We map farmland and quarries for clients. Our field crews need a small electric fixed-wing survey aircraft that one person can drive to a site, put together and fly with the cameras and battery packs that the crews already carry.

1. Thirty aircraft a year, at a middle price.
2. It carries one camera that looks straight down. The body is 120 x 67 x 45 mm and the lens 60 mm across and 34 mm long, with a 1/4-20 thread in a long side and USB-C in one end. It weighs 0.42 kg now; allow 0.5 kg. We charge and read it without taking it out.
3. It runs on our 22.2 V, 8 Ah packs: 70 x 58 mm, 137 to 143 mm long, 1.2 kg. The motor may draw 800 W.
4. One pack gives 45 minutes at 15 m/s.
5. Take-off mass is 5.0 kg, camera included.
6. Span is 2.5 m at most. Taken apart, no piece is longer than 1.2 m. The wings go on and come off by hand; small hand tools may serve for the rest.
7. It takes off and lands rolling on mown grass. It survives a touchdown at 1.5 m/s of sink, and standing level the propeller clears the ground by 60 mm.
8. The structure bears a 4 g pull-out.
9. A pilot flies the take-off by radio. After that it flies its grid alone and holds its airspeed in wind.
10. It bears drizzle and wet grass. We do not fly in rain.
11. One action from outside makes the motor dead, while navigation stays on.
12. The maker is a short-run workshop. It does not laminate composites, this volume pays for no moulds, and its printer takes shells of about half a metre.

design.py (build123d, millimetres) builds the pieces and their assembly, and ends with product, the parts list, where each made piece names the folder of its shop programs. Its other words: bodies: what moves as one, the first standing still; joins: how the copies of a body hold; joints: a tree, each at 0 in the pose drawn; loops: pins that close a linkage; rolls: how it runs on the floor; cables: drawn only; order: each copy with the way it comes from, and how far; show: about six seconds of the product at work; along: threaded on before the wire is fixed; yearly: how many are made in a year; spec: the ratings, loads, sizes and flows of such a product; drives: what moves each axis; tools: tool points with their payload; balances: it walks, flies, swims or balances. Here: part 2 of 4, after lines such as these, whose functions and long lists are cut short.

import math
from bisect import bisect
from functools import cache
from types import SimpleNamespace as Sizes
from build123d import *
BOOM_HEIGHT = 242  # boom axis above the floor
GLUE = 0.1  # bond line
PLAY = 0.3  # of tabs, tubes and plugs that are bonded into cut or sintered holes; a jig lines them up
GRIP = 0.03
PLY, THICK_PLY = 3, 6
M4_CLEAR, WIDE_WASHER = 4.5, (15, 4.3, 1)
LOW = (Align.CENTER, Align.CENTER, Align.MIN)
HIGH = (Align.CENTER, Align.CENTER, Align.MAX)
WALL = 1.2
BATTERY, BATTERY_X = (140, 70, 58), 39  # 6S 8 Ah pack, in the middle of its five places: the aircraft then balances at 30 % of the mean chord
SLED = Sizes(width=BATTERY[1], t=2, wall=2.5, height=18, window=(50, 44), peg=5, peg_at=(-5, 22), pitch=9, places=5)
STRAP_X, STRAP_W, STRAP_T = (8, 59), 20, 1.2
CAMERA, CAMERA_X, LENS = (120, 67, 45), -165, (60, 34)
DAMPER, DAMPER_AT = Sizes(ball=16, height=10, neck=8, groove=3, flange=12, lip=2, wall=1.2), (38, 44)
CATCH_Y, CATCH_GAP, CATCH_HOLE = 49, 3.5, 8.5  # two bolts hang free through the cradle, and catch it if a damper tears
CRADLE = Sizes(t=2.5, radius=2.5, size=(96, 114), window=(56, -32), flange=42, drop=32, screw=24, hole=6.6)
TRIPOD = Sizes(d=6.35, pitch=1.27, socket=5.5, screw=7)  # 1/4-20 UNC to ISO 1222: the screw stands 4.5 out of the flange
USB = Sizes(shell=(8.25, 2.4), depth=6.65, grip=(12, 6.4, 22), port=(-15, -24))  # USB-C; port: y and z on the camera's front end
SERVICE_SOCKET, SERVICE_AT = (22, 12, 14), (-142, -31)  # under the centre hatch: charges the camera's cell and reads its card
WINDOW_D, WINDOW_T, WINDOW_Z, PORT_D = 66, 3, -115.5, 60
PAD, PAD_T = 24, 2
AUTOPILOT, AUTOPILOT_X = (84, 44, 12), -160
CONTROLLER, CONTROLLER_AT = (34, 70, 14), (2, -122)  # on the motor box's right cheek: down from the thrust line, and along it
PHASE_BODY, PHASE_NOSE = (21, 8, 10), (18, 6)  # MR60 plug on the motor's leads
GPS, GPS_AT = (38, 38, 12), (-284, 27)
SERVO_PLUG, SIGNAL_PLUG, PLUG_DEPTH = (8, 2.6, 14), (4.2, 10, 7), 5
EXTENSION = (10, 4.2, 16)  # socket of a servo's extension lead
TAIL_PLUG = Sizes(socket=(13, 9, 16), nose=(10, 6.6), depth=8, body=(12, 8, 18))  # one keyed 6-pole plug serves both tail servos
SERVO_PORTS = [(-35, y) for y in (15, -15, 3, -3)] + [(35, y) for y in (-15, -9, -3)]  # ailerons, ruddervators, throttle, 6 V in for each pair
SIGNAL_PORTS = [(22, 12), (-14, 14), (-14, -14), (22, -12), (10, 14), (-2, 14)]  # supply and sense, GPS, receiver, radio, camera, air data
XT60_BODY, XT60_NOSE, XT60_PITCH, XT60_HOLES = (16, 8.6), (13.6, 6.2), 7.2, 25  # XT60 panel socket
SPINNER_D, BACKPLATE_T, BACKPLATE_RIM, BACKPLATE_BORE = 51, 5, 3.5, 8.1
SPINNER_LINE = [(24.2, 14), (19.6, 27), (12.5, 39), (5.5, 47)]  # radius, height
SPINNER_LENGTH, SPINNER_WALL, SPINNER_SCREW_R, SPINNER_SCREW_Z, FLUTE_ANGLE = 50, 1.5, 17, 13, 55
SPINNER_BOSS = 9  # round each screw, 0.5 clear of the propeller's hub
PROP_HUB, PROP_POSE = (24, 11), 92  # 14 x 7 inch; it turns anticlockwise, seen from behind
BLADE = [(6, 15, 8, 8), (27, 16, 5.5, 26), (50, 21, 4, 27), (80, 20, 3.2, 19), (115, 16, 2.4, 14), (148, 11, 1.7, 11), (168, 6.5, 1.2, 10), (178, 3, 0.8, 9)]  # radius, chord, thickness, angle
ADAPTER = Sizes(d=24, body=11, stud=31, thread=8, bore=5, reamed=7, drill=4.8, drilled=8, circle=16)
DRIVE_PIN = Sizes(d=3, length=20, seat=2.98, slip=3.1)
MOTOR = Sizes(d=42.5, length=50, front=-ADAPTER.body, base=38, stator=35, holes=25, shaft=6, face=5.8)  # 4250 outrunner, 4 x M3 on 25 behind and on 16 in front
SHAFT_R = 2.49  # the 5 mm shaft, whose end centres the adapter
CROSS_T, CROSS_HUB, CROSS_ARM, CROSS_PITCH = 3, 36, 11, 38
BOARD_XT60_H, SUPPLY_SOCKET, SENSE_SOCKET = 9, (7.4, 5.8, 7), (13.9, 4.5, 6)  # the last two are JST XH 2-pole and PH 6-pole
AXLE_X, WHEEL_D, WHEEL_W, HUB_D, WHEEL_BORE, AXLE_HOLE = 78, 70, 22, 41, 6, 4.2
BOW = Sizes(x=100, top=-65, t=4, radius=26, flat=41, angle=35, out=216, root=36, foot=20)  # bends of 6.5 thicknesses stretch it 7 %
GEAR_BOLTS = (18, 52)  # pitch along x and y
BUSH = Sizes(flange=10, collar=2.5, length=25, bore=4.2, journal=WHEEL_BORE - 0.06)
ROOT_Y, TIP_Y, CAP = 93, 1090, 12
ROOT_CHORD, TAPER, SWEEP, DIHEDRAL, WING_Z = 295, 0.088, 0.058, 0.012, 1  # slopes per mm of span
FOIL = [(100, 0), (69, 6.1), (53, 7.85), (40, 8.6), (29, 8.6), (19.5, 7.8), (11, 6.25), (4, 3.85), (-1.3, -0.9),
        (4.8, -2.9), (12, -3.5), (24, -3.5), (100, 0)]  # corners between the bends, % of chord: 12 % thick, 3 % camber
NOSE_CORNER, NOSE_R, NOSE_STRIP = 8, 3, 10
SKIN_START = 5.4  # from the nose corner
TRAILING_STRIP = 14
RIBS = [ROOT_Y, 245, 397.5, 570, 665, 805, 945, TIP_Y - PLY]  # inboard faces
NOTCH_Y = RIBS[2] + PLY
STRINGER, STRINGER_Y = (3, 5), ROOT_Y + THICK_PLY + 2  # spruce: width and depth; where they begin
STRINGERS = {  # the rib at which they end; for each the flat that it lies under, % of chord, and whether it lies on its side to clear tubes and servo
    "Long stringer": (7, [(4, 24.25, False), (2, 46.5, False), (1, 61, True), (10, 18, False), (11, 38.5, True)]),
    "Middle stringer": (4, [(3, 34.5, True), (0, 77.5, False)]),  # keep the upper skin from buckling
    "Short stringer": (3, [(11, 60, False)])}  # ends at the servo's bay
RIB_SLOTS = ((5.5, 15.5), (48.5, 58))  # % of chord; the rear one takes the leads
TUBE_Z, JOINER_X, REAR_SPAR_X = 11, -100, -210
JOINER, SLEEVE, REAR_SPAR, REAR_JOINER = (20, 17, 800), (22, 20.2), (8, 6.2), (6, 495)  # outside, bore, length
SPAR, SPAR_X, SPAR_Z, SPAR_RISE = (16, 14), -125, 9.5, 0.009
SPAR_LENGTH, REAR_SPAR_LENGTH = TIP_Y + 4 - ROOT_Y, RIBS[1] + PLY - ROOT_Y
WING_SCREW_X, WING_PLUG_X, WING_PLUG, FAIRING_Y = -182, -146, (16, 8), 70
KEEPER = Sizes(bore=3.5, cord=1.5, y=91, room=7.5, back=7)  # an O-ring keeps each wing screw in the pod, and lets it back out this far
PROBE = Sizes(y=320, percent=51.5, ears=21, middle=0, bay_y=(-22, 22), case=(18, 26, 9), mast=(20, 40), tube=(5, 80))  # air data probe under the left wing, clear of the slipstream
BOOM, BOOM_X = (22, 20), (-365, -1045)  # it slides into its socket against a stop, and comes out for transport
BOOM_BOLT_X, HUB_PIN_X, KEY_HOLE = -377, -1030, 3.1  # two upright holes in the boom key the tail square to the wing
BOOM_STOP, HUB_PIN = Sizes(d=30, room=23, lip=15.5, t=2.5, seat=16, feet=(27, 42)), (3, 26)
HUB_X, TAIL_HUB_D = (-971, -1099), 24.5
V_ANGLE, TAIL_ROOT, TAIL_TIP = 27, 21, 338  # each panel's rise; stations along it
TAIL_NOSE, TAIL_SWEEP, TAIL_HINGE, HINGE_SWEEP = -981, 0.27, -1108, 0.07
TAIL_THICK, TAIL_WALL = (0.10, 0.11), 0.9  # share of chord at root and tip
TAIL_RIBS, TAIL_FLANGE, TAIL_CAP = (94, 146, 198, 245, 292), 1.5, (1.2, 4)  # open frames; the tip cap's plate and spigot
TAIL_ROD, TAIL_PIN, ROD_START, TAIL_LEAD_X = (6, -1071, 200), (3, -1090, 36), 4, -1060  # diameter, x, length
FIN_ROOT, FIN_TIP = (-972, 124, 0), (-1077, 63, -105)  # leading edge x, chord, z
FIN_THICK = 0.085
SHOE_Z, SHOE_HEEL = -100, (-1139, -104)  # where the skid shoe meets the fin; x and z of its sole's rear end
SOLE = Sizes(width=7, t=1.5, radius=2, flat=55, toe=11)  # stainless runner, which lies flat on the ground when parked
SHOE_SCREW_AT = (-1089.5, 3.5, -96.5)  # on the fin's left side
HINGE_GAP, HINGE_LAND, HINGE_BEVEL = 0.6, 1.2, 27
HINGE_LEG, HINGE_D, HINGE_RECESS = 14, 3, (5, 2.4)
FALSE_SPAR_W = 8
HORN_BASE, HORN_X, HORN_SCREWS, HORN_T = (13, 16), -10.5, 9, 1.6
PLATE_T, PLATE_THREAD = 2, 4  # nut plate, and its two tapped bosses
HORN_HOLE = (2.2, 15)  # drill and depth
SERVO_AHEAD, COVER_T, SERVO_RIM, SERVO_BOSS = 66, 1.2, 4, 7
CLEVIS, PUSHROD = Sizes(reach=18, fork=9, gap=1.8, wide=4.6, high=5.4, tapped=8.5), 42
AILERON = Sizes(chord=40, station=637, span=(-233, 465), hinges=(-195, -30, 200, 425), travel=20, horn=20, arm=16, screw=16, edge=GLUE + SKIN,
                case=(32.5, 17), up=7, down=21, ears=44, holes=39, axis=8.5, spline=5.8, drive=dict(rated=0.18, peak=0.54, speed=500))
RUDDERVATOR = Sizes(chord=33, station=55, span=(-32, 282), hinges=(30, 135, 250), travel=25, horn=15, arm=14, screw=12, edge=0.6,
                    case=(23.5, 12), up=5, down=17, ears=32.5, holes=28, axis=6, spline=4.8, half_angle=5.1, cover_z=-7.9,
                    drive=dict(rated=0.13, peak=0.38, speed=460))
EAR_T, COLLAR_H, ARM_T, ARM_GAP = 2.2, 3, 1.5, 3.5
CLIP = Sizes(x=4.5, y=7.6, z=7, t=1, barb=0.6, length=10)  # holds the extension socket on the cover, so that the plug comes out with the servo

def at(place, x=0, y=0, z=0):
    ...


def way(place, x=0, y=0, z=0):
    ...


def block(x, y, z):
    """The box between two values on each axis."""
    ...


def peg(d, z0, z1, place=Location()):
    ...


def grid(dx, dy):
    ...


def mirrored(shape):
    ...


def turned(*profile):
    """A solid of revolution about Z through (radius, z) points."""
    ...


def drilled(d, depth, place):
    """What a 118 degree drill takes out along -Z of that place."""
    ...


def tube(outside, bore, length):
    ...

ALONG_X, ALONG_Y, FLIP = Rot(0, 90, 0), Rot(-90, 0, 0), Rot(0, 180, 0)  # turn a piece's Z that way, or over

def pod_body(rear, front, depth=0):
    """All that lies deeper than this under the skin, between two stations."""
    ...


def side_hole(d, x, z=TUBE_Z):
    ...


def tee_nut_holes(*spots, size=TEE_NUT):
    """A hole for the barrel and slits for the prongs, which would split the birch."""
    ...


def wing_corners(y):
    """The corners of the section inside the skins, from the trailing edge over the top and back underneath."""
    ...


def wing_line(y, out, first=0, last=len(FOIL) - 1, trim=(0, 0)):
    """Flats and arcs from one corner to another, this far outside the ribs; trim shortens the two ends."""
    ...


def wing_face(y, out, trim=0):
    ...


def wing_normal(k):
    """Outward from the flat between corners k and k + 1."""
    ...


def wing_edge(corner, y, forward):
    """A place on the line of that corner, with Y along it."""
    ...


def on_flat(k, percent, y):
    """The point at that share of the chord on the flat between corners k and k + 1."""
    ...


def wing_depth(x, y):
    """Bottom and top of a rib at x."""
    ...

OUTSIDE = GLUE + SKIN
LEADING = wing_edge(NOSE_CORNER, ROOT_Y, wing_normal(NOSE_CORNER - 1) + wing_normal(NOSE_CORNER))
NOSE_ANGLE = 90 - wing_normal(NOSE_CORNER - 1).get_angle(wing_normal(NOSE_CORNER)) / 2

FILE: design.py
AILERON.half_angle = 90 - wing_normal(0).get_angle(wing_normal(len(FOIL) - 2)) / 2
TRAILING = wing_edge(0, AILERON.station, -wing_normal(0) - wing_normal(len(FOIL) - 2))
AILERON.hinge = TRAILING * Pos(AILERON.chord, 0, 0)  # on the hinge line at the horn: Y outward along it, X forward
AILERON.bay = TRAILING * Rot(0, AILERON.half_angle, 0) * Pos(AILERON.chord + SERVO_AHEAD, 0, -OUTSIDE)  # outside the cover, under the servo's shaft
AILERON_NOTCH = AILERON.hinge * block((-60, HINGE_GAP), (-400, 500), (-20, 20)) & block((-400, 0), (NOTCH_Y, 1200), (-50, 80))
SKIN_RUNS = {"upper": dict(last=NOSE_CORNER, trim=(0, SKIN_START)), "lower": dict(first=NOSE_CORNER, trim=(SKIN_START, 0))}
SPAR_PLACE = Pos(SPAR_X, ROOT_Y + 0.2, SPAR_Z) * Rot(math.degrees(SPAR_RISE) - 90, 0, 0)
LOWER_FLAT = len(FOIL) - 2
PROBE.bay = Plane(on_flat(LOWER_FLAT, PROBE.percent, PROBE.y) + wing_normal(LOWER_FLAT) * OUTSIDE,
                  wing_corners(ROOT_Y)[-2] - wing_corners(ROOT_Y)[-1], -wing_normal(LOWER_FLAT)).location


def skin_openings(side, hand):
    bays = {"upper": [], "lower": [AILERON, PROBE] if hand == "left" else [AILERON]}[side]
    return [AILERON_NOTCH, *(s.bay * bay_block(s, 0.3, -2, 2) for s in bays)]


def skin(side, hand):
    def section(y):
        outer, inner = (wing_line(y, out, **SKIN_RUNS[side]) for out in (OUTSIDE, GLUE))
        return Wire([*outer, Edge.make_line(outer[-1] @ 1, inner[-1] @ 1), *inner, Edge.make_line(inner[0] @ 0, outer[0] @ 0)])

    with BuildPart() as sheet:
        add(Solid.make_loft([section(ROOT_Y), section(TIP_Y)], ruled=True))
        add(skin_openings(side, hand), mode=Mode.SUBTRACT)
    return sheet.part


def make_upper_skin_left():
    return skin("upper", "left")


def make_lower_skin_left():
    return skin("lower", "left")


def make_upper_skin_right():
    return mirrored(skin("upper", "right"))


def make_lower_skin_right():
    return mirrored(skin("lower", "right"))


def strip(outline, length):
    """A length of wooden moulding along Z; outline is its upper half."""
    with BuildPart() as wood:
        with BuildSketch():
            Polygon(*whole(outline), align=None)
        extrude(amount=length)
    return wood.part


def whole(outline):
    return [*outline, *((x, -y) for x, y in reversed(outline) if y)]


def nose_outline():
    """Round nose, a rebate for each skin, flat back."""
    c, s = math.cos(math.radians(NOSE_ANGLE)), math.sin(math.radians(NOSE_ANGLE))
    arc = [math.radians((90 - NOSE_ANGLE) * k / 5) for k in range(6)]
    flank = [(SKIN_START - 0.2, OUTSIDE), (SKIN_START - 0.2, 0), (NOSE_STRIP, 0)]
    return [((NOSE_R + OUTSIDE) * math.cos(a) - NOSE_R / s, (NOSE_R + OUTSIDE) * math.sin(a)) for a in arc] + [(-d * c + out * s, d * s + out * c) for d, out in flank]


def core_height(surface, x):
    """Half the thickness under the skins, x ahead of the hinge."""
    return (surface.chord + x) * math.tan(math.radians(surface.half_angle))


STRIPS = {  # upper half of the section, length
    "leading": (nose_outline(), (wing_corners(TIP_Y)[NOSE_CORNER] - LEADING.position).length - 0.6),
    "trailing": ([(x, core_height(AILERON, x - AILERON.chord)) for x in (TRAILING_STRIP, 4)], NOTCH_Y - ROOT_Y - 0.5),
    "false spar": ([(x, core_height(AILERON, x)) for x in (HINGE_GAP + FALSE_SPAR_W, HINGE_GAP)], TIP_Y - NOTCH_Y - 0.2)}
FALSE_SPAR_START = NOTCH_Y - AILERON.station + 1.4


def make_leading_edge():
    return strip(*STRIPS["leading"])


def make_trailing_edge():
    return strip(*STRIPS["trailing"])


def hinge_seats(surface, start, face, out):
    """Where the hinges enter a strip that begins at that station, with Z out of its face."""
    return [Pos(face, 0, y - start) * Rot(0, 90 * out, 0) for y in surface.hinges]


def make_false_spar():
    with BuildPart() as spar:
        add(strip(*STRIPS["false spar"]))
        for seat in hinge_seats(AILERON, FALSE_SPAR_START, HINGE_GAP, -1):
            add([drilled(HINGE_D + GLUE, FALSE_SPAR_W + 1, seat), drilled(*HINGE_RECESS, seat)], mode=Mode.SUBTRACT)
    return spar.part


def stringer_length(name):
    return RIBS[STRINGERS[name][0]] + PLY - 1 - STRINGER_Y


def stringer_place(k, percent, flat, y=STRINGER_Y):
    """The middle of a stringer's section at y, with Z along it and Y through its depth."""
    along, normal = on_flat(k, percent, TIP_Y) - on_flat(k, percent, ROOT_Y), wing_normal(k)
    return Plane(on_flat(k, percent, y) - normal * STRINGER[0 if flat else 1] / 2, normal if flat else normal.cross(along), along).location


def stringer(name):
    with BuildPart() as wood:
        with BuildSketch():
            Rectangle(*STRINGER)
        extrude(amount=stringer_length(name))
    return wood.part


def make_long_stringer():
    return stringer("Long stringer")


def make_middle_stringer():
    return stringer("Middle stringer")


def make_short_stringer():
    return stringer("Short stringer")


def rib_thickness(k):
    return PLY if k else THICK_PLY


def rib(k):
    """Rib k from the root; its section is that of its outboard face."""
    y = RIBS[k] + rib_thickness(k)
    flat = Plane.XZ.offset(-y)
    back = HINGE_GAP + FALSE_SPAR_W if y > NOTCH_Y else TRAILING_STRIP - AILERON.chord
    nose = LEADING * block((nose_outline()[-1][0] - 0.05, 10), (-50, 1100), (-20, 20))
    outline = wing_face(y, 0, 4) - nose - AILERON.hinge * block((-60, back + 0.05), (-700, 600), (-20, 20))
    notches = [stringer_place(*run, y - PLY / 2) for last, runs in STRINGERS.values() for run in runs if 0 < k <= last]
    slots = [[wing_corners(y)[0].X + (ROOT_CHORD - TAPER * (y - ROOT_Y)) * (1 - u / 100) for u in reversed(slot)] for slot in RIB_SLOTS[:2 if k else 1]]
    with BuildPart() as plate:
        with BuildSketch():
            add(flat.to_local_coords(outline.face()))
            with Locations((SPAR_X, SPAR_Z + SPAR_RISE * (y - rib_thickness(k) / 2 - ROOT_Y))):
                Circle((SPAR[0] + PLAY) / 2, mode=Mode.SUBTRACT)
            if y <= NOTCH_Y:
                with Locations((JOINER_X, TUBE_Z)):
                    Circle((SLEEVE[0] + PLAY) / 2, mode=Mode.SUBTRACT)
            if k <= 1:
                with Locations((REAR_SPAR_X, TUBE_Z)):
                    Circle((REAR_SPAR[0] + PLAY) / 2, mode=Mode.SUBTRACT)
            if k == 0:
                tee_nut_holes((WING_SCREW_X, TUBE_Z))
                with Locations((WING_PLUG_X, TUBE_Z)):
                    Rectangle(WING_PLUG[0] + PLAY, WING_PLUG[1] + PLAY, mode=Mode.SUBTRACT)
            for place in notches:
                side = way(place, x=1)
                with Locations(Location((place.position.X, place.position.Z), math.degrees(math.atan2(side.Z, side.X)))):
                    Rectangle(STRINGER[0] + PLAY, STRINGER[1] + PLAY, mode=Mode.SUBTRACT)
            for x0, x1 in slots:
                ends = [(x, *wing_depth(x, y)) for x in (x0 + 4, x1 - 4)]
                width = round(min(x1 - x0 - 2, *(top - bottom - 9 for _, bottom, top in ends)))
                a, b = (Vector(x + s * (width / 2 - 4), (bottom + top) / 2) for (x, bottom, top), s in zip(ends, (1, -1)))
                SlotCenterPoint((a + b) / 2, b, width, mode=Mode.SUBTRACT)
        extrude(amount=rib_thickness(k))
    return plate.part


def make_root_rib():
    return rib(0)


def make_inner_rib():
    return rib(1)


def make_sleeve_rib():
    return rib(2)


def make_inner_servo_rib():
    return rib(3)


def make_outer_servo_rib():
    return rib(4)


def make_middle_rib():
    return rib(5)


def make_outer_rib():
    return rib(6)


def make_tip_rib():
    return rib(7)


def make_joiner_stop():
    with BuildPart() as stop:
        with BuildSketch():
            RectangleRounded(SLEEVE[0] + 8, 14, 3)
        extrude(amount=PLY)
    return stop.part


def make_rear_joiner_stop():
    with BuildPart() as stop:
        with BuildSketch():
            RectangleRounded(REAR_SPAR[0] + 8, 9, 2)
        extrude(amount=PLY)
    return stop.part


def make_main_spar():
    return tube(*SPAR, SPAR_LENGTH)


def make_rear_spar():
    return tube(*REAR_SPAR, REAR_SPAR_LENGTH)


def make_wing_sleeve():
    return tube(*SLEEVE, NOTCH_Y - ROOT_Y)


def make_pod_sleeve():
    return tube(*SLEEVE, 2 * ROOT_Y - 1)


def make_rear_sleeve():
    return tube(*REAR_SPAR, 2 * ROOT_Y - 1)


def make_wing_joiner():
    return tube(*JOINER)


def make_rear_joiner():
    return tube(REAR_JOINER[0], 0, REAR_JOINER[1])


def tip_section(beyond, out, squeeze, setback):
    """The tip section this far outboard, thinned toward its mean line, with the nose set back."""
    edges = wing_line(TIP_Y, out, trim=(AILERON.chord - 4,) * 2)
    nose, tail = edges[2 * NOSE_CORNER - 1] @ 0.5, (edges[0] @ 0 + edges[-1] @ 1) / 2
    points = [edges[0] @ 0, *(e @ t for e in edges[1::2] for t in ((0.15, 0.85) if e.length > 9 else (0.5,))), edges[-1] @ 0.3, edges[-1] @ 0.65, edges[-1] @ 1]
    mean = [sum(wing_depth(min(p.X, nose.X - 2), TIP_Y)) / 2 for p in points]
    points = [Vector(p.X - setback * (p.X - tail.X) / (nose.X - tail.X), TIP_Y + beyond, z + (p.Z - z) * squeeze) for p, z in zip(points, mean)]
    return Wire([Edge.make_spline(points), Edge.make_line(points[-1], points[0])])


@cache
def make_wing_tip_left():
    with BuildPart() as cap:
        add(Solid.make_loft([tip_section(CAP * f, OUTSIDE, squeeze, setback) for f, squeeze, setback in ((0, 1, 0), (0.4, 0.98, 1), (0.75, 0.9, 4), (1, 0.72, 9))]))
        add(AILERON_NOTCH, mode=Mode.SUBTRACT)
        hollow = Solid.extrude(wing_face(TIP_Y, -2.2, AILERON.chord + 5), (0, CAP - 4, 0)) & block((-300, SPAR_X + 55), (TIP_Y, TIP_Y + CAP), (-50, 50))
        add(hollow - peg(SPAR[0] + 3, 990, 1020, SPAR_PLACE), mode=Mode.SUBTRACT)
        add(peg(SPAR[0] + PLAY, 990, TIP_Y + 4.5 - ROOT_Y, SPAR_PLACE), mode=Mode.SUBTRACT)  # the spar's end locates it
    return cap.part


def make_wing_tip_right():
    return mirrored(make_wing_tip_left())


@cache
def make_root_fairing_left():
    seats = [(JOINER_X, SLEEVE[0]), (REAR_SPAR_X, REAR_SPAR[0]), (WING_SCREW_X, M4_CLEAR - PLAY)]
    socket = Pos(WING_PLUG_X, ROOT_Y, TUBE_Z) * ALONG_Y
    with BuildPart() as hollow:
        extrude(Pos(0, -1.5, 0) * wing_face(ROOT_Y, OUTSIDE - WALL, 20), amount=30, dir=(0, -1, 0))
        add([side_hole(max(d + 3, 10), x) for x, d in seats], mode=Mode.SUBTRACT)
        with Locations(socket):
            Box(WING_PLUG[0] + 3, WING_PLUG[1] + 3, 24, mode=Mode.SUBTRACT)
    with BuildPart() as fairing:
        extrude(wing_face(ROOT_Y, OUTSIDE), amount=ROOT_Y - 64, dir=(0, -1, 0))
        add([hollow.part, pod_body(-ROOT_CHORD - 10, 15, -GLUE)], mode=Mode.SUBTRACT)
        add(peg(10.5, FAIRING_Y, ROOT_Y - 5, Pos(WING_SCREW_X, 0, TUBE_Z) * ALONG_Y))  # the wing screw's seat reaches into the pod
        add([side_hole(d + PLAY, x) for x, d in seats], mode=Mode.SUBTRACT)
        add(peg(KEEPER.room, KEEPER.y - KEEPER.cord / 2 - KEEPER.back, ROOT_Y + 1, Pos(WING_SCREW_X, 0, TUBE_Z) * ALONG_Y), mode=Mode.SUBTRACT)
        with Locations(socket):
            Box(WING_PLUG[0] + PLAY, WING_PLUG[1] + PLAY, 26, mode=Mode.SUBTRACT)
    return fairing.part


def make_root_fairing_right():
    return mirrored(make_root_fairing_left())


# ================================================================ tail

PANEL = Rot(V_ANGLE, 0, 0)  # Y along the left panel
RUDDERVATOR.local = Pos(TAIL_HINGE - HINGE_SWEEP * RUDDERVATOR.station, RUDDERVATOR.station, 0) * Rot(0, 0, math.degrees(math.atan(HINGE_SWEEP)))
RUDDERVATOR.hinge = PANEL * RUDDERVATOR.local
RUDDERVATOR.bay = RUDDERVATOR.hinge * Pos(SERVO_AHEAD, 0, RUDDERVATOR.cover_z)


def symmetric_foil(nose, chord, thick, end, y, depth=0):
    """A NACA 00 section across Y, from its nose back to that share of the chord, depth under its skin."""
    def half(u):
        return 5 * thick * chord * (0.2969 * u ** 0.5 - 0.126 * u - 0.3516 * u ** 2 + 0.2843 * u ** 3 - 0.1015 * u ** 4)

    upper = []
    for u in (end * (k / 10) ** 2 for k in range(1, 11)):
        slope = math.atan((half(u + 1e-4) - half(u)) / (1e-4 * chord))
        upper.append((nose - u * chord - depth * math.sin(slope), half(u) - depth * math.cos(slope)))
    upper = upper[1:] if depth else upper
    points = [Vector(x, y, z) for x, z in (*reversed(upper), (nose - 2.2 * depth, 0), *((x, -z) for x, z in upper))]
    return Wire([Edge.make_spline(points), Edge.make_line(points[-1], points[0])])


def tail_section(s, depth=0, inset=0):
    """The fixed part of a tail panel at a station, depth under its skin; with inset, a like section that much thinner on each side, and shortened by more at both ends."""
    nose, hinge = TAIL_NOSE - TAIL_SWEEP * s, TAIL_HINGE - HINGE_SWEEP * s
    root, tip = (share * (TAIL_NOSE - TAIL_HINGE + RUDDERVATOR.chord - (TAIL_SWEEP - HINGE_SWEEP) * end) for share, end in zip(TAIL_THICK, (TAIL_ROOT, TAIL_TIP)))
    thick = root + (tip - root) * (s - TAIL_ROOT) / (TAIL_TIP - TAIL_ROOT) - 2 * inset
    nose, hinge = nose - 3 * inset, hinge + 2 * inset
    chord = nose - hinge + RUDDERVATOR.chord
    return symmetric_foil(nose, chord, thick / chord, (nose - hinge - HINGE_GAP - 1.5 * depth) / chord, s, depth)


def tail_body(inner, outer, depth=0):
    return Solid.make_loft([tail_section(inner, depth), tail_section(outer, depth)], ruled=True)


def tail_rod(sizes, grow=0):
    return peg(sizes[0] + grow, ROD_START, ROD_START + sizes[2] + grow, Pos(sizes[1], 0, 0) * ALONG_Y)


SHOE_WAY = Vector(-0.8, 0, -1).normalized()  # along the fin
TAIL_LEAD = peg(9, 0, TAIL_ROOT + 5, Pos(TAIL_LEAD_X, 0, 0) * ALONG_Y)


@cache
def make_tail_panel_left():
    """Open at root and tip, with open frames for ribs, so that the powder is rodded and blasted out straight through."""
    s = RUDDERVATOR
    bay = s.local * Pos(SERVO_AHEAD, 0, s.cover_z)
    hinges = [s.local * Pos(HINGE_GAP, y, 0) * Rot(0, -90, 0) for y in s.hinges]
    with BuildPart() as room:
        add(tail_body(TAIL_ROOT - 1, TAIL_TIP + 1, TAIL_WALL))
        for y, t in ((TAIL_ROOT - 2, 3.5), *((y, TAIL_WALL) for y in TAIL_RIBS)):
            window = Solid.extrude(Face(tail_section(y - 1, inset=TAIL_WALL + TAIL_FLANGE)), (0, t + 2, 0))
            add(block((-1200, -900), (y, y + t), (-20, 20)) - window, mode=Mode.SUBTRACT)
            if y > ROD_START + TAIL_ROD[2]:  # beyond the rod, a post holds the skins apart
                add(block((TAIL_PIN[1] - 1, TAIL_PIN[1] + 1), (y, y + 2), (-20, 20)), mode=Mode.SUBTRACT)
            for (d, x, length), collar in ((TAIL_ROD, 5), (TAIL_PIN, 12)):  # short collars, open at both ends, carry rod and pin
                if y < ROD_START + length:
                    add([peg(d + 2.4, y, y + t + collar, Pos(x, 0, 0) * ALONG_Y), block((x - 1, x + 1), (y, y + t + collar), (-20, 20))], mode=Mode.SUBTRACT)
        add([seat * block((-10, 10), (-4, 4), (-HINGE_LEG - 1.5, 1)) for seat in hinges], mode=Mode.SUBTRACT)
    with BuildPart() as panel:
        add(tail_body(TAIL_ROOT, TAIL_TIP - TAIL_CAP[0]))
        add(room.part, mode=Mode.SUBTRACT)
        add(bay * bay_block(s, 1.2, COVER_T, COVER_T + SERVO_RIM).fuse(*bay_bosses(s)))
        add([bay * bay_block(s, 0.3, -2, COVER_T), *(bay * cut for cut in bay_opening(s))], mode=Mode.SUBTRACT)
        add([tail_rod(TAIL_ROD, PLAY), tail_rod(TAIL_PIN, PLAY), TAIL_LEAD], mode=Mode.SUBTRACT)
        for seat in hinges:
            add([peg(HINGE_D + PLAY, -HINGE_LEG - 3, 1, seat), peg(HINGE_RECESS[0], -HINGE_RECESS[1], 1, seat)], mode=Mode.SUBTRACT)
    return panel.part


def make_tail_panel_right():
    return mirrored(make_tail_panel_left())


def make_tail_cap():
    """Closes a panel's tip once it is emptied; Z lies along the span."""
    plate, spigot = TAIL_CAP
    with BuildPart() as cap:
        add([tail_body(TAIL_TIP - plate, TAIL_TIP), Solid.extrude(Face(tail_section(TAIL_TIP - plate, TAIL_WALL + PLAY / 2)) & block((-1126, -900), (0, 400), (-20, 20)), (0, -spigot, 0))], rotation=(90, 0, 0))
    return cap.part


def fin_body(top, bottom, depth=0, end=0.96):
    """The ventral fin between two heights."""
    def section(z):
        nose, chord = (a + (b - a) * (z - FIN_ROOT[2]) / (FIN_TIP[2] - FIN_ROOT[2]) for a, b in zip(FIN_ROOT[:2], FIN_TIP[:2]))
        return symmetric_foil(nose, chord / 0.96, FIN_THICK * (100 / chord) ** 0.5, end, z, depth)

    return Rot(90, 0, 0) * Solid.make_loft([section(top), section(bottom)], ruled=True)


SHOE_SCREW = Pos(SHOE_SCREW_AT) * ALONG_Y
HEEL_TO_AXLE = Vector(AXLE_X - SHOE_HEEL[0], SHOE_HEEL[1] + BOOM_HEIGHT - WHEEL_D / 2)
GROUND_ANGLE = round(math.degrees(math.atan2(HEEL_TO_AXLE.Y, HEEL_TO_AXLE.X) + math.asin(WHEEL_D / 2 / HEEL_TO_AXLE.length)), 1)  # nose up, when parked
TOE_ANGLE = GROUND_ANGLE + math.degrees(math.atan2(FIN_ROOT[2] - FIN_TIP[2], FIN_ROOT[0] - FIN_TIP[0]))  # the toe follows the fin's leading edge
GROUND = Pos(SHOE_HEEL[0], 0, SHOE_HEEL[1]) * Rot(0, GROUND_ANGLE, 0)  # under the heel, with X along the runway


def make_tail_hub():
    front, rear = HUB_X
    r, axis = TAIL_HUB_D / 2, Pos(front, 0, 0) * Rot(0, -90, 0)
    with BuildPart() as hub:
        add(axis * turned((0, 0), (r - 0.3, 0), (r, 1), (r, front - rear - 45), (7, front - rear), (0, front - rear)))
        stub = PANEL * tail_body(3, TAIL_ROOT - GLUE)
        add([stub, mirrored(stub)])
        add(fin_body(-4, SHOE_Z))
        add(fin_body(-r - 2, SHOE_Z - 1, TAIL_WALL, 0.76), mode=Mode.SUBTRACT)
        depth, bore = front - BOOM_X[1], (BOOM[0] + PLAY) / 2
        add(axis * turned((0, -1), (bore + 0.6, -1), (bore, 0.4), (bore, depth), (8.5, depth), (8.5, depth + 20), (0, depth + 20)), mode=Mode.SUBTRACT)
        add(peg(9, front - rear - 5, front - rear + 14, axis), mode=Mode.SUBTRACT)
        add([peg(HUB_PIN[0] + PLAY, -r - 4, r + 1, Pos(HUB_PIN_X, 0, 0)), peg(2.4, -8, 1, SHOE_SCREW), peg(4.6, 0, 2, SHOE_SCREW)], mode=Mode.SUBTRACT)
        for cut in (tail_rod(TAIL_ROD, PLAY), tail_rod(TAIL_PIN, PLAY), TAIL_LEAD):
            add([PANEL * cut, mirrored(PANEL * cut)], mode=Mode.SUBTRACT)
    return hub.part


def sole_line(inside, toe):
    """From the heel along the ground, round the bend and up the toe, this far inside the sole's running face."""
    outer = SOLE.radius + SOLE.t
    with BuildLine(mode=Mode.PRIVATE) as line:
        flat = Line((0, inside), (SOLE.flat, inside))
        bend = JernArc(flat @ 1, (1, 0), outer - inside, TOE_ANGLE)
        tip = PolarLine(bend @ 1, toe, TOE_ANGLE)
    return line.edges(), flat @ 0, tip @ 1


def make_skid_shoe():
    """Comes off by one screw, and is renewed with its sole."""
    edges, heel, toe = sole_line(SOLE.t + GLUE, 2 * SOLE.toe)
    with BuildPart() as shoe:
        with BuildSketch(Plane(GROUND * Rot(90, 0, 0))):
            with BuildLine():
                add(edges)
                Polyline(toe, (0, toe.Y), heel)
            make_face()
        extrude(amount=SOLE.width / 2, both=True)
        split(bisect_by=Plane.XY.offset(SHOE_Z), keep=Keep.BOTTOM)
        plug = fin_body(SHOE_Z + 8, SHOE_Z, TAIL_WALL + PLAY / 2, 0.74).faces().sort_by(Axis.Z)[0]
        extrude(plug, amount=8, dir=-SHOE_WAY)  # plugs the hollow fin
        add(peg(1.7, -8, 1, SHOE_SCREW), mode=Mode.SUBTRACT)
    return shoe.part


def make_skid_sole():
    """The tail's weight presses it on the shoe, and the drag presses its toe on the shoe's nose."""
    (outer, *outer_ends), (inner, *inner_ends) = (sole_line(inside, SOLE.toe) for inside in (0, SOLE.t))
    with BuildPart() as sole:
        with BuildSketch(Plane.XZ):
            with BuildLine():
                add([*outer, *inner])
                for a, b in zip(outer_ends, inner_ends):
                    Line(a, b)
            make_face()
        extrude(amount=SOLE.width / 2, both=True)
    return sole.part


def make_tail_rod():
    return tube(TAIL_ROD[0], TAIL_ROD[0] - 2, TAIL_ROD[2])


def make_hub_pin():
    return tube(HUB_PIN[0], 0, HUB_PIN[1])


def make_tail_pin():
    return tube(TAIL_PIN[0], 0, TAIL_PIN[2])


# ================================================================ control surfaces and their linkages

def surface_height(s, x):
    """Half the surface's thickness, x ahead of its hinge."""
    return core_height(s, x) + s.edge


def surface_outline(s):
    """Trailing-edge stock with a land and two bevels at the nose."""
    bevel = HINGE_GAP + (surface_height(s, -2) - HINGE_LAND / 2) * math.tan(math.radians(HINGE_BEVEL))
    return [(-HINGE_GAP, HINGE_LAND / 2), (-bevel, surface_height(s, -bevel)), (-s.chord, s.edge)]


def horn_holes(s):
    return [Pos(HORN_X, surface_height(s, HORN_X), y - s.span[0]) * ALONG_Y for y in (HORN_SCREWS / 2, -HORN_SCREWS / 2)]


def control_surface(s):
    with BuildPart() as wood:
        add(strip(surface_outline(s), s.span[1] - s.span[0]))
        for seat in hinge_seats(s, s.span[0], -HINGE_GAP, 1):
            add([drilled(HINGE_D + GLUE, HINGE_LEG, seat), drilled(*HINGE_RECESS, seat)], mode=Mode.SUBTRACT)
        add([drilled(*HORN_HOLE, seat) for seat in horn_holes(s)], mode=Mode.SUBTRACT)
    return wood.part


def make_aileron():
    return control_surface(AILERON)


def make_ruddervator():
    return control_surface(RUDDERVATOR)


def make_hinge_fixed():
    with BuildPart() as leg:
        add(peg(HINGE_D, 1.8, HINGE_LEG, ALONG_X))
        for side in (1, -1):
            add([peg(3.2, -0.45, 0.45, Pos(0, side * 1.1, 0) * ALONG_Y), block((0, 2.4), (side * 0.65, side * 1.3), (-0.7, 0.7))])
        add(peg(1.2, -1.5, 1.5, ALONG_Y))
    return leg.part


def make_hinge_moving():
    with BuildPart() as leg:
        add([peg(HINGE_D, -HINGE_LEG, -1.8, ALONG_X), block((-2.4, 0), (-0.6, 0.6), (-0.9, 0.9)), peg(3.2, -0.6, 0.6, ALONG_Y)])
        add(peg(1.26, -1, 1, ALONG_Y), mode=Mode.SUBTRACT)
    return leg.part


def horn_pad(s, side, thickness):
    """A pad that lies on the sloping top (1) or underside (-1) of a surface and is level outside."""
    x0, x1 = HORN_X - HORN_BASE[0] / 2, HORN_X + HORN_BASE[0] / 2
    level = side * (surface_height(s, HORN_X) + thickness)
    with BuildPart() as pad:
        with BuildSketch(Plane.XZ):
            Polygon((x0, side * surface_height(s, x0)), (x1, side * surface_height(s, x1)), (x1, level), (x0, level), align=None)
        extrude(amount=HORN_BASE[1] / 2, both=True)
        fillet(pad.edges().filter_by(Axis.Z), 2.5)
    return pad.part


def horn_seat(s):
    """Under the heads of the two screws, whose tips end level with the nut plate's bosses."""
    return surface_height(s, HORN_X) + PLATE_THREAD - s.screw


def horn(s):
    seat = horn_seat(s)
    with BuildPart() as lever:
        add(horn_pad(s, -1, -seat - surface_height(s, HORN_X)))
        with BuildSketch(Plane.XZ):
            Polygon((HORN_X - 6, seat + 0.5), (-2.5, -s.horn), (0, -s.horn - 1), (2.3, -s.horn + 1), (HORN_X + 6, seat + 0.5), align=None)
            with Locations((0, -s.horn)):
                Circle(2.8)
                Circle(1.03, mode=Mode.SUBTRACT)
        extrude(amount=HORN_T / 2, both=True)
        add([peg(2.2, -20, 0, Pos(HORN_X, side * HORN_SCREWS / 2)) for side in (1, -1)], mode=Mode.SUBTRACT)
    return lever.part


def horn_plate(s):
    with BuildPart() as plate:
        add(horn_pad(s, 1, PLATE_T))
        with Locations(*[(HORN_X, side * HORN_SCREWS / 2, surface_height(s, HORN_X)) for side in (1, -1)]):
            add(peg(4.4, PLATE_T - 0.5, PLATE_THREAD))
            add(peg(2, -2, PLATE_THREAD), mode=Mode.SUBTRACT)
    return plate.part


def make_aileron_horn():
    return horn(AILERON)


def make_ruddervator_horn():
    return horn(RUDDERVATOR)


def make_aileron_nut_plate():
    return horn_plate(AILERON)


def make_ruddervator_nut_plate():
    return horn_plate(RUDDERVATOR)


for s in (AILERON, RUDDERVATOR):
    s.middle = s.case[0] / 2 - s.axis  # of the case, ahead of the shaft
    s.ear_y = -(ARM_GAP + COLLAR_H + s.up)  # underside of the ears, from the arm's plane
    s.bay_y = (s.ear_y - s.down - 3, 15)
    s.shaft = s.bay * Pos(0, 0, COVER_T + s.case[1] / 2)
    s.servo = s.shaft * Pos(0, s.ear_y, 0) * ALONG_Y
    s.socket = s.bay * Plane((s.middle + CLIP.x - EXTENSION[2] / 2, CLIP.y, CLIP.z), (0, 0, 1), (-1, 0, 0)).location  # its mouth, which faces aft
    s.horn_pin = at(s.hinge, z=-s.horn)
    s.arm_pin = s.shaft.position + way(s.hinge, z=-s.arm)
    s.link = (s.arm_pin - s.horn_pin).length
    s.rod = Plane(s.horn_pin, s.arm_pin - s.horn_pin, (s.arm_pin - s.horn_pin).cross(way(s.hinge, y=1))).location
    s.clevises = [s.rod, s.rod * Pos(s.link, 0, 0) * FLIP]
for s in (AILERON, RUDDERVATOR, PROBE):
    s.cover_screws = [(s.middle + x, y) for x in (s.ears / 2 + 3.6, -s.ears / 2 - 3.6) for y in (s.bay_y[0] + 3, s.bay_y[1] - 3)]


def bay_block(s, grow, z0, z1):
    """The outline of a servo cover."""
    with BuildPart() as cover:
        with BuildSketch(Plane.XY.offset(z0)):
            with Locations((s.middle, sum(s.bay_y) / 2)):
                RectangleRounded(s.ears + 13 + 2 * grow, s.bay_y[1] - s.bay_y[0] + 2 * grow, 2.5 + grow)
        extrude(amount=z1 - z0)
    return cover.part


def bay_opening(s):
    """The way in for the servo, and the pilots for the cover's screws."""
    window = block((s.middle - s.ears / 2 - 0.7, s.middle + s.ears / 2 + 0.7), (s.bay_y[0] + 2, s.bay_y[1] - 2), (0, COVER_T + SERVO_RIM + 1))
    return [window, *(peg(1.7, 0, SERVO_BOSS + 0.5, Pos(x, y)) for x, y in s.cover_screws)]


def bay_bosses(s):
    return [peg(5, COVER_T + 1, SERVO_BOSS, Pos(x, y)) for x, y in s.cover_screws]

def servo_cover(s):
    with BuildPart() as cover:
        add(bay_block(s, 0, 0, COVER_T))
        for side in (1, -1):  # a post under each ear
            add(block((s.middle + side * (s.case[0] / 2 + 0.3), s.middle + side * (s.ears / 2 + 0.3)), (s.ear_y - 8, s.ear_y), (0, COVER_T + s.case[1] / 2 + 3)))
            add(peg(1.7, -9, 1, s.bay.inverse() * s.servo * Pos(s.middle + side * s.holes / 2, 0)), mode=Mode.SUBTRACT)
        inner, floor, top = EXTENSION[1] / 2 + GLUE, CLIP.z - EXTENSION[0] / 2, CLIP.z + EXTENSION[0] / 2 + GLUE
        arm = [(inner + CLIP.t, 0), (inner + CLIP.t, top + 1.4), (inner + 0.1, top + 1.4), (inner - GLUE - CLIP.barb, top + 0.4), (inner - GLUE - CLIP.barb, top), (inner, top), (inner, floor)]
        with BuildSketch(Plane.YZ.offset(s.middle + CLIP.x)):
            with Locations((CLIP.y, 0)):
                Polygon(*arm, *((-y, z) for y, z in reversed(arm)), align=None)
        extrude(amount=CLIP.length / 2, both=True)
        with Locations((s.middle + CLIP.x, CLIP.y)):
            with GridLocations(EXTENSION[2] + PLAY + CLIP.t, 0, 2, 1):
                Box(CLIP.t, EXTENSION[1], floor + 0.8, align=LOW)  # stops at the socket's ends
        with BuildSketch():
            RectangleRounded(20, ARM_T + 1.5, 1)
            with Locations(*s.cover_screws):
                Circle(1.2)
        extrude(amount=COVER_T, mode=Mode.SUBTRACT)
    return cover.part


def make_aileron_servo_cover_left():
    return servo_cover(AILERON)


def make_aileron_servo_cover_right():
    return mirrored(servo_cover(AILERON))


def make_ruddervator_servo_cover_left():
    return servo_cover(RUDDERVATOR)


def make_ruddervator_servo_cover_right():
    return mirrored(servo_cover(RUDDERVATOR))


def bay_frame(s, *rails):
    with BuildPart() as frame:
        add([bay_block(s, 3, OUTSIDE, COVER_T + SERVO_RIM - 1.5), *bay_bosses(s), *rails])
        add([bay_block(s, 0.3, 0, COVER_T), *bay_opening(s)], mode=Mode.SUBTRACT)
    return frame.part


def make_probe_frame():
    return bay_frame(PROBE)


def make_servo_frame_left():
    """Two rails take the servo's thrust to the ribs on either side."""
    s = AILERON
    between_ribs = s.bay.inverse() * block((-400, 0), (RIBS[3] + PLY + GLUE, RIBS[4] - GLUE), (-50, 80))
    return bay_frame(s, *(block((s.middle + x - 2, s.middle + x + 2), (-100, 100), (OUTSIDE, COVER_T + SERVO_RIM - 1.5)) & between_ribs for x in (s.ears / 2 - 2, 2 - s.ears / 2)))


def make_servo_frame_right():
    return mirrored(make_servo_frame_left())


def servo_case(s):
    """The ears' underside lies on z = 0; the shaft is the z axis."""
    with BuildPart() as case:
        with BuildSketch(Plane.XY.offset(-s.down)):
            with Locations((s.middle, 0)):
                RectangleRounded(*s.case, 1)
        extrude(amount=s.down + s.up)
        with BuildSketch():
            with Locations((s.middle, 0)):
                RectangleRounded(s.ears, s.case[1], 1)
                with GridLocations(s.holes, 0, 2, 1):
                    Circle(1.2, mode=Mode.SUBTRACT)
        extrude(amount=EAR_T)
        with BuildSketch(Plane.XY.offset(s.up)):  # gear covers
            Circle(s.case[1] / 2 - 0.5)
            with Locations((s.case[1] * 0.55, 0)):
                Circle(s.case[1] * 0.25)
        extrude(amount=COLLAR_H)
        add(peg(s.spline + 0.1, s.up, s.up + COLLAR_H), mode=Mode.SUBTRACT)
    return case.part


def servo_arm(s):
    """Splined output, arm and its screw; the arm lies along X about z = 0."""
    with BuildPart() as arm:
        add([peg(s.spline, -ARM_GAP - COLLAR_H + 0.1, 0), peg(s.spline + 2.4, -ARM_GAP + 0.3, ARM_T / 2), peg(4, 0, ARM_T / 2 + 1.2)])
        with BuildSketch():
            Polygon((0, -3.2), (s.arm, -2.3), (s.arm, 2.3), (0, 3.2), align=None)
            with Locations((s.arm, 0)):
                Circle(2.3)
                Circle(1.03, mode=Mode.SUBTRACT)
        extrude(amount=ARM_T / 2, both=True)
    return arm.part


def make_aileron_servo():
    return servo_case(AILERON)


def make_ruddervator_servo():
    return servo_case(RUDDERVATOR)


def make_aileron_servo_arm():
    return servo_arm(AILERON)


def make_ruddervator_servo_arm():
    return servo_arm(RUDDERVATOR)


def make_clevis():
    """Its pin lies along Y; the pushrod screws in along X."""
    c = CLEVIS
    with BuildPart() as fork:
        with BuildSketch(Plane.XZ):
            with Locations((c.fork / 2, 0)):
                SlotCenterToCenter(c.fork, c.high)
        extrude(amount=c.wide / 2, both=True)
        add(peg(c.wide - 0.2, c.fork, c.reach, ALONG_X))
        add([block((-4, c.fork - 1), (-c.gap / 2, c.gap / 2), (-4, 4)), peg(2, -4, 4, ALONG_Y), peg(2, c.reach - c.tapped, c.reach, ALONG_X)], mode=Mode.SUBTRACT)
    return fork.part


def make_pushrod():
    return turned((0, 0), (1, 0), (1, -PUSHROD + 0.24), (0.76, -PUSHROD), (0, -PUSHROD))


# ================================================================ propeller drive

ADAPTER_SCREWS = [Rot(0, 0, a) * Pos(ADAPTER.circle / 2, 0) for a in range(45, 360, 90)]
DRIVE_PINS = [Pos(0, side * ADAPTER.circle / 2) for side in (1, -1)]


def make_motor_base():
    with BuildPart() as base:
        with BuildSketch():
            Circle(MOTOR.base / 2)
            with PolarLocations(MOTOR.base / 2, 4, 45):
                Circle(6, mode=Mode.SUBTRACT)
            with PolarLocations(MOTOR.holes / 2, 4):
                Circle(1.5, mode=Mode.SUBTRACT)
        extrude(amount=7)
        Cylinder(7, MOTOR.length - 6, align=LOW)  # tube with the two ball bearings
        Cylinder(2.55, MOTOR.length, align=LOW, mode=Mode.SUBTRACT)
    return base.part


def make_motor_windings():
    with BuildPart() as stator:
        with Locations((0, 0, MOTOR.length / 2 + 1)):
            Cylinder(MOTOR.stator / 2, 28)
            Cylinder(MOTOR.stator / 2 - 1.5, 35)
            Cylinder(7, MOTOR.length, mode=Mode.SUBTRACT)
            with PolarLocations(MOTOR.stator * 0.42, 12):
                Box(MOTOR.stator * 0.3, 1.4, MOTOR.length, mode=Mode.SUBTRACT)
    return stator.part


def make_motor_bell():
    r, bore, top = MOTOR.d / 2, MOTOR.stator / 2 + 0.3, MOTOR.length
    with BuildPart() as bell:
        add(turned((0, 0.5), (SHAFT_R, 0.5), (SHAFT_R, top - MOTOR.face), (11, top - MOTOR.face), (11, top - 3), (bore, top - 3), (bore, 7.5), (r, 7.5), (r, top - 2), (r - 2, top),
                   (SHAFT_R, top), (SHAFT_R, top + MOTOR.shaft - 0.4), (2.1, top + MOTOR.shaft), (0, top + MOTOR.shaft)))
        with BuildSketch(Plane.XY.offset(top)):
            with PolarLocations(14.8, 8):
                Circle(2.7)
            with Locations(*ADAPTER_SCREWS):
                Circle(1.5)
        extrude(amount=-MOTOR.face, mode=Mode.SUBTRACT)
    return bell.part


def make_cross_mount():
    with BuildPart() as cross:
        with BuildSketch() as plan:
            Circle(CROSS_HUB / 2)
            for angle in (45, -45):
                SlotCenterToCenter(CROSS_PITCH * math.sqrt(2), CROSS_ARM, rotation=angle)
            fillet([v for v in plan.vertices() if abs(Vector(v).length - CROSS_HUB / 2) < 0.01 and v.Y], 3)
            Circle(5, mode=Mode.SUBTRACT)
            with PolarLocations(MOTOR.holes / 2, 4):
                Circle(1.7, mode=Mode.SUBTRACT)
            with Locations(*grid(CROSS_PITCH, CROSS_PITCH)):
                Circle(M4_CLEAR / 2, mode=Mode.SUBTRACT)
        extrude(amount=CROSS_T)
    return cross.part


def make_propeller_adapter():
    a = ADAPTER
    r, t = a.d / 2, a.thread / 2
    with BuildPart() as adapter:
        add(turned((0, -a.body), (r - 0.5, -a.body), (r, -a.body + 0.5), (r, 0), (t, 0), (t, a.stud - 0.8), (t - 0.8, a.stud), (0, a.stud)))  # M8 left-hand
        add([peg(a.bore, -a.body, a.reamed - a.body), drilled(a.drill, a.drilled, Pos(0, 0, -a.body) * FLIP)], mode=Mode.SUBTRACT)
        add([*(peg(3.4, -a.body, 0, place) for place in ADAPTER_SCREWS), *(peg(DRIVE_PIN.seat, -a.body, 0, place) for place in DRIVE_PINS)], mode=Mode.SUBTRACT)
    return adapter.part


SPINNER_SCREWS = [Rot(0, 0, a - FLUTE_ANGLE) * Pos(-SPINNER_SCREW_R, 0, 0) for a in (0, 180)]
SPIGOT_R = SPINNER_D / 2 - SPINNER_WALL - 0.3
BACKPLATE_HOLES = [(5.8, place) for place in ADAPTER_SCREWS] + [(DRIVE_PIN.slip, place) for place in DRIVE_PINS]  # for the screws' heads and the pins


def make_spinner_backplate():
    r, bore = SPINNER_D / 2, BACKPLATE_BORE / 2
    with BuildPart() as plate:
        add(turned((bore, 0), (r, 0), (r, BACKPLATE_RIM), (SPIGOT_R, BACKPLATE_RIM), (SPIGOT_R, BACKPLATE_T - 0.4), (SPIGOT_R - 0.4, BACKPLATE_T), (bore, BACKPLATE_T)))
        add([peg(3, 0, BACKPLATE_T, place) for place in SPINNER_SCREWS] + [peg(d, 0, BACKPLATE_T, place) for d, place in BACKPLATE_HOLES], mode=Mode.SUBTRACT)
    return plate.part


def spinner_body(depth):
    with BuildPart() as body:
        with BuildSketch(Plane.XZ):
            with BuildLine():
                base = BACKPLATE_RIM + 0.1 - depth
                side = Spline((SPINNER_D / 2 - depth, base), *[(r - depth, z - depth * z / 70) for r, z in SPINNER_LINE], (0, SPINNER_LENGTH - 1.3 * depth), tangents=((0, 1), (-1, 0)))
                Polyline(side @ 1, (0, base), side @ 0)
            make_face()
        revolve(axis=Axis.Z)
    return body.part


def make_spinner_cone():
    with BuildPart() as cone:
        add(spinner_body(0))
        add(spinner_body(SPINNER_WALL).cut(*(peg(SPINNER_BOSS, BACKPLATE_T, 50, place) for place in SPINNER_SCREWS)), mode=Mode.SUBTRACT)
        for place in SPINNER_SCREWS:
            add([peg(3.4, 0, 50, place), peg(6.2, SPINNER_SCREW_Z, 50, place)], mode=Mode.SUBTRACT)
        for side in (1, -1):  # a gate for each blade
            with BuildSketch(Plane.YZ.offset(side * 19)):
                with Locations((0, 5)):
                    RectangleRounded(20, 25, 6)
            extrude(amount=side * 10, mode=Mode.SUBTRACT)
    return cone.part


def make_propeller():
    sections = [Pos(r, 0, PROP_HUB[1] / 2) * Rot(-angle, 0, -90) * symmetric_foil(0.5 * chord, chord, thick / chord, 0.97, 0) for r, chord, thick, angle in BLADE]
    with BuildPart() as prop:
        Cylinder(PROP_HUB[0] / 2, PROP_HUB[1], align=LOW, rotation=(0, 0, 90))
        with PolarLocations(0, 2):
            add(Solid.make_loft(sections))
        Cylinder(4.03, 30, mode=Mode.SUBTRACT)
        with Locations(*DRIVE_PINS):
            Cylinder(DRIVE_PIN.slip / 2, 30, mode=Mode.SUBTRACT)
    return prop.part


# ================================================================ landing gear

def bow_leg():
    """Length of each straight leg, and of the foot from its bend down to the axle."""
    a, r = math.radians(BOW.angle), BOW.radius + BOW.t / 2
    leg = (BOW.out - BOW.t / 2 - BOW.flat - r) / math.cos(a)
    return leg, BOOM_HEIGHT - WHEEL_D / 2 + BOW.top - BOW.t / 2 - r - leg * math.sin(a)


def bow_flats():
    """Plan of the middle's left half, a leg and a foot, each from its upper bend; x counts from the middle."""
    leg, foot = bow_leg()
    axle, root, tip = AXLE_X - BOW.x, BOW.root / 2, BOW.foot / 2
    return [[(-root, 0), (root, 0), (root, BOW.flat), (-root, BOW.flat)],
            [(-root, 0), (root, 0), (axle * 0.3 + 14, leg * 0.3), (axle + tip, leg), (axle - tip, leg), (axle * 0.3 - 14, leg * 0.3)],
            [(axle - tip, 0), (axle + tip, 0), (axle + tip, foot), (axle - tip, foot)]]


def make_gear_bow():
    """The top of the middle lies on z = 0."""
    with BuildPart() as bow:
        place = Location()
        for plan, angle in zip(bow_flats(), (BOW.angle, 90 - BOW.angle, 0)):
            with BuildSketch(place):
                Polygon(*plan, align=None)
                if not angle:
                    with Locations((AXLE_X - BOW.x, plan[2][1])):
                        Circle(BOW.foot / 2)
                        Circle(AXLE_HOLE / 2, mode=Mode.SUBTRACT)
            extrude(amount=-BOW.t)
            if angle:
                end = max(y for _, y in plan)
                x0, x1 = sorted(x for x, y in plan if y == end)
                pivot = place * Pos(0, end, -BOW.t - BOW.radius)
                revolve(pivot * Face(Wire.make_polygon([(x0, 0, BOW.radius), (x1, 0, BOW.radius), (x1, 0, BOW.radius + BOW.t), (x0, 0, BOW.radius + BOW.t)])),
                        Axis(pivot.position, (-1, 0, 0)), angle)
                place = pivot * Rot(-angle, 0, 0) * Pos(0, 0, BOW.t + BOW.radius)
        mirror(about=Plane.XZ)
        with Locations(*grid(*GEAR_BOLTS)):
            Hole(M4_CLEAR / 2, BOW.t)
    return bow.part


def make_axle_bush():
    r = BUSH.journal / 2
    return turned((BUSH.bore / 2, 0), (BUSH.flange / 2, 0), (BUSH.flange / 2, BUSH.collar), (r, BUSH.collar), (r, BUSH.length - 0.3), (r - 0.3, BUSH.length), (BUSH.bore / 2, BUSH.length))


def make_wheel_hub():
    r, w, bore = HUB_D / 2, WHEEL_W / 2, WHEEL_BORE / 2 + 0.02
    half = [(bore, w), (5.5, w), (6.5, 4), (r - 5, 3), (r - 2.5, w - 2), (r, w - 2), (r, w - 3.5), (r - 2, w - 3.5)]
    with BuildPart() as hub:
        add(turned(*whole(half)))
        with PolarLocations(11, 5):  # spokes
            Box(11, 1.6, WHEEL_W - 8)
    return hub.part


def make_tyre():
    r, w = HUB_D / 2, WHEEL_W / 2
    with BuildPart() as tyre:
        with BuildSketch(Plane.XZ):
            with BuildLine():
                Polyline((r + 0.1, w - 2.5), (r + 0.1, w - 3.5), (r - 2, w - 3.5), (r - 2, 3.5 - w), (r + 0.1, 3.5 - w), (r + 0.1, 2.5 - w))
                Spline((r + 0.1, 2.5 - w), (r + 6, 0.4 - w), (WHEEL_D / 2 - 2.5, 4 - w), (WHEEL_D / 2, 0), (WHEEL_D / 2 - 2.5, w - 4), (r + 6, w - 0.4), (r + 0.1, w - 2.5))
            make_face()
        revolve(axis=Axis.Z)
    return tyre.part


# ================================================================ payload and electrics

CRADLE_BEND = CAMERA[1] / 2 + CRADLE.t + CRADLE.radius  # y at which the flange leaves the plate


def make_camera_cradle():
    """The camera's back lies against z = 0 and its base against the flange, which is folded down out of the window."""
    c, side = CRADLE, CAMERA[1] / 2
    relief = (c.window[0] - c.flange) / 2
    with BuildPart() as cradle:
        with BuildSketch():
            RectangleRounded(*c.size, 8)
            with Locations((0, c.window[1])):
                RectangleRounded(c.window[0], CRADLE_BEND + 2 - c.window[1], 2, align=(Align.CENTER, Align.MIN), mode=Mode.SUBTRACT)
            with Locations((0, CRADLE_BEND)):
                Rectangle(c.window[0], 3, align=(Align.CENTER, Align.MIN))
                with GridLocations(c.flange + relief, 0, 2, 1):
                    Circle(relief / 2, mode=Mode.SUBTRACT)  # round ends of the bend's reliefs
            with GridLocations(c.size[0], 0, 2, 1):
                RectangleRounded(20, 64, 8, mode=Mode.SUBTRACT)
            with Locations(*grid(2 * DAMPER_AT[0], 2 * DAMPER_AT[1])):
                Circle(DAMPER.neck / 2, mode=Mode.SUBTRACT)
            with GridLocations(0, 2 * CATCH_Y, 1, 2):
                Circle(CATCH_HOLE / 2, mode=Mode.SUBTRACT)
        extrude(amount=c.t)
        with BuildSketch(Plane.YZ):
            with Locations((CRADLE_BEND, -c.radius)):
                Circle(c.radius + c.t)
                Circle(c.radius, mode=Mode.SUBTRACT)
                Rectangle(10, 10, align=(Align.MAX, Align.MIN), mode=Mode.INTERSECT)
            with Locations((side, -c.drop)):
                Rectangle(c.t, c.drop - c.radius, align=Align.MIN)
        extrude(amount=c.flange / 2, both=True)
        add(peg(c.hole, side - 1, side + 3, Pos(0, 0, -c.screw) * ALONG_Y), mode=Mode.SUBTRACT)
    return cradle.part


CAMERA_PORT = Plane((CAMERA[0] / 2, *USB.port), (0, 1, 0), (1, 0, 0)).location


def usb_shell(grip=0):
    """The part of a USB-C plug that enters its socket, below z = 0."""
    with BuildPart() as shell:
        with BuildSketch():
            SlotOverall(*(size + grip for size in USB.shell))
        extrude(amount=-USB.depth)
    return shell.part


def make_camera():
    with BuildPart() as camera:
        Box(*CAMERA, align=HIGH)
        fillet(camera.edges(), 3.5)
        with Locations((0, 0, -CAMERA[2])):
            Cylinder(LENS[0] / 2, LENS[1], align=HIGH)
        with Locations((0, 0, -CAMERA[2] - LENS[1])):
            Cylinder(LENS[0] / 2 - 6, 3, align=LOW, mode=Mode.SUBTRACT)
        add(peg(TRIPOD.d, CAMERA[1] / 2 - TRIPOD.socket, CAMERA[1], Pos(0, 0, -CRADLE.screw) * ALONG_Y), mode=Mode.SUBTRACT)
        add(CAMERA_PORT * usb_shell(), mode=Mode.SUBTRACT)
    return camera.part


def make_camera_plug():
    with BuildPart() as plug:
        add([usb_shell(GRIP), case(USB.grip, 2)])
    return plug.part


def make_service_socket():
    with BuildPart() as socket:
        add(case(SERVICE_SOCKET, 2))
        with Locations((0, 0, SERVICE_SOCKET[2])):
            add(usb_shell(), mode=Mode.SUBTRACT)
    return socket.part


def make_camera_window():
    return tube(WINDOW_D, 0, WINDOW_T)


def make_damper_rubber():
    """A hollow ball, with a groove and a flange at each end that button into shelf and cradle."""
    b = DAMPER
    ball, groove, end, neck = b.height / 2, b.height / 2 + b.groove, b.height / 2 + b.groove + b.lip, b.neck / 2
    with BuildPart() as damper:
        with BuildSketch(Plane.XZ):
            with BuildLine():
                for s in (1, -1):
                    Polyline(*((r, s * z) for r, z in ((neck + 1, ball), (neck, ball), (neck, groove), (b.flange / 2, groove), (b.flange / 2 - 1, end), (neck - 1.5, end), (neck - 1.5, ball - b.wall), (neck + 0.5, ball - b.wall))))
                ThreePointArc((neck + 1, ball), (b.ball / 2, 0), (neck + 1, -ball))
                ThreePointArc((neck + 0.5, ball - b.wall), (b.ball / 2 - b.wall, 0), (neck + 0.5, b.wall - ball))
            make_face()
        revolve(axis=Axis.Z)
    return damper.part


def case(size, radius):
    with BuildPart() as box:
        with BuildSketch():
            RectangleRounded(*size[:2], radius)
        extrude(amount=size[2])
        chamfer(box.edges().group_by(Axis.Z)[-1], 1)
    return box.part


def make_battery():
    with BuildPart() as pack:
        Box(*BATTERY, align=LOW)
        fillet(pack.edges(), 4)
    return pack.part


def make_battery_strap():
    height = BATTERY[2] + SLED.t + PLY
    with BuildPart() as strap:
        with BuildSketch(Plane.YZ):
            with Locations((0, height / 2 - PLY)):
                RectangleRounded(BATTERY[1] + 2 * STRAP_T, height + 2 * STRAP_T, 1 + STRAP_T)
                RectangleRounded(BATTERY[1], height, 1, mode=Mode.SUBTRACT)
        extrude(amount=STRAP_W / 2, both=True)
    return strap.part


def make_foam_pad():
    with BuildPart() as pad:
        with BuildSketch():
            RectangleRounded(PAD, PAD, 3)
        extrude(amount=PAD_T)
    return pad.part


PHASE_MOUTH = Pos(0, CONTROLLER[1] / 2, CONTROLLER[2] / 2) * ALONG_Y


def make_speed_controller():
    with BuildPart() as controller:
        add(case(CONTROLLER, 3))
        with Locations((0, 0, CONTROLLER[2])):
            with GridLocations(4, 0, 7, 1):
                Box(2.2, CONTROLLER[1] - 16, 8, mode=Mode.SUBTRACT)  # cooling fins
        add(PHASE_MOUTH * Pos(0, 0, -7) * keyed(PHASE_NOSE, 8), mode=Mode.SUBTRACT)
    return controller.part


def keyed(size, height, grip=0):
    """A plug's body, with one corner cut off as its key."""
    with BuildPart() as body:
        with BuildSketch() as plan:
            Rectangle(size[0] + grip, size[1] + grip)
            chamfer(plan.vertices().sort_by(Axis((0, 0, 0), (1, 1, 0)))[-1], 0.8)
        extrude(amount=height)
    return body.part


def make_phase_plug():
    with BuildPart() as plug:
        with Locations((0, 0, -7)):
            add(keyed(PHASE_NOSE, 7, GRIP))
        add(case(PHASE_BODY, 2))
    return plug.part


def header(size):
    """An upright shrouded socket on the board."""
    with BuildPart() as socket:
        Box(*size, align=LOW)
        with Locations((0, 0, size[2] - PLUG_DEPTH)):
            add(keyed((size[0] - 1.4, size[1] - 1.4), PLUG_DEPTH), mode=Mode.SUBTRACT)
    return socket.part


def header_plug(size):
    return keyed((size[0] - 1.4, size[1] - 1.4), PLUG_DEPTH + 3, GRIP)


def make_board_socket():
    with BuildPart() as socket:
        Box(*XT60_BODY, BOARD_XT60_H, align=LOW)
        with GridLocations(XT60_PITCH, 0, 2, 1):
            Cylinder(2.1, 3.5, align=HIGH)  # solder pins
        with Locations((0, 0, BOARD_XT60_H - 8)):
            add(keyed(XT60_NOSE, 8), mode=Mode.SUBTRACT)
    return socket.part


def make_air_data_probe():
    """Pitot-static tube on a mast, with its sensors in the foot, which closes the bay."""
    p, (chord, drop), (d, length) = PROBE, PROBE.mast, PROBE.tube
    axis = Pos(-chord / 2, 0, -drop) * ALONG_X
    with BuildPart() as probe:
        add([bay_block(p, 0, 0, COVER_T), case(p.case, 2)])
        extrude(Rot(90, 0, 0) * Face(symmetric_foil(chord / 2 - 1, chord - 2, 0.24, 0.95, 0)), amount=drop, dir=(0, 0, -1))
        add(axis * turned((0, 0), (d / 2, 0), (d / 2, length - 4), (1.2, length), (0.7, length), (0.7, length - 10), (0, length - 10)))
        add(peg(0.8, -d, d, axis * Pos(0, 0, length - 25) * ALONG_Y), mode=Mode.SUBTRACT)  # static ports
        add([peg(2.4, -1, 3, Pos(x, y)) for x, y in p.cover_screws], mode=Mode.SUBTRACT)
        with Locations((0, 0, p.case[2] - PLUG_DEPTH)):
            add(keyed(SIGNAL_PLUG, PLUG_DEPTH), mode=Mode.SUBTRACT)
    return probe.part


def make_servo_plug():
    return keyed(SERVO_PLUG, SERVO_PLUG[2], GRIP)


def make_extension_socket():
    with BuildPart() as socket:
        Box(*EXTENSION, align=HIGH)
        with Locations((0, 0, -PLUG_DEPTH)):
            add(keyed(SERVO_PLUG, PLUG_DEPTH), mode=Mode.SUBTRACT)
    return socket.part


def make_tail_socket():
    with BuildPart() as socket:
        Box(*TAIL_PLUG.socket, align=HIGH)
        with Locations((0, 0, -TAIL_PLUG.depth)):
            add(keyed(TAIL_PLUG.nose, TAIL_PLUG.depth), mode=Mode.SUBTRACT)
    return socket.part


def make_boom_plug():
    with BuildPart() as plug:
        with Locations((0, 0, -TAIL_PLUG.depth)):
            add(keyed(TAIL_PLUG.nose, TAIL_PLUG.depth, GRIP))
        add(case(TAIL_PLUG.body, 2))
    return plug.part


def make_signal_plug():
    return keyed(SIGNAL_PLUG, SIGNAL_PLUG[2], GRIP)


def make_autopilot():
    with BuildPart() as pilot:
        add(case(AUTOPILOT, 3))
        for ports, size in ((SERVO_PORTS, SERVO_PLUG), (SIGNAL_PORTS, SIGNAL_PLUG)):
            with Locations(*[(x, y, AUTOPILOT[2] - PLUG_DEPTH) for x, y in ports]):
                add(keyed(size, PLUG_DEPTH), mode=Mode.SUBTRACT)
    return pilot.part


def make_satellite_receiver():
    return case(GPS, 8)
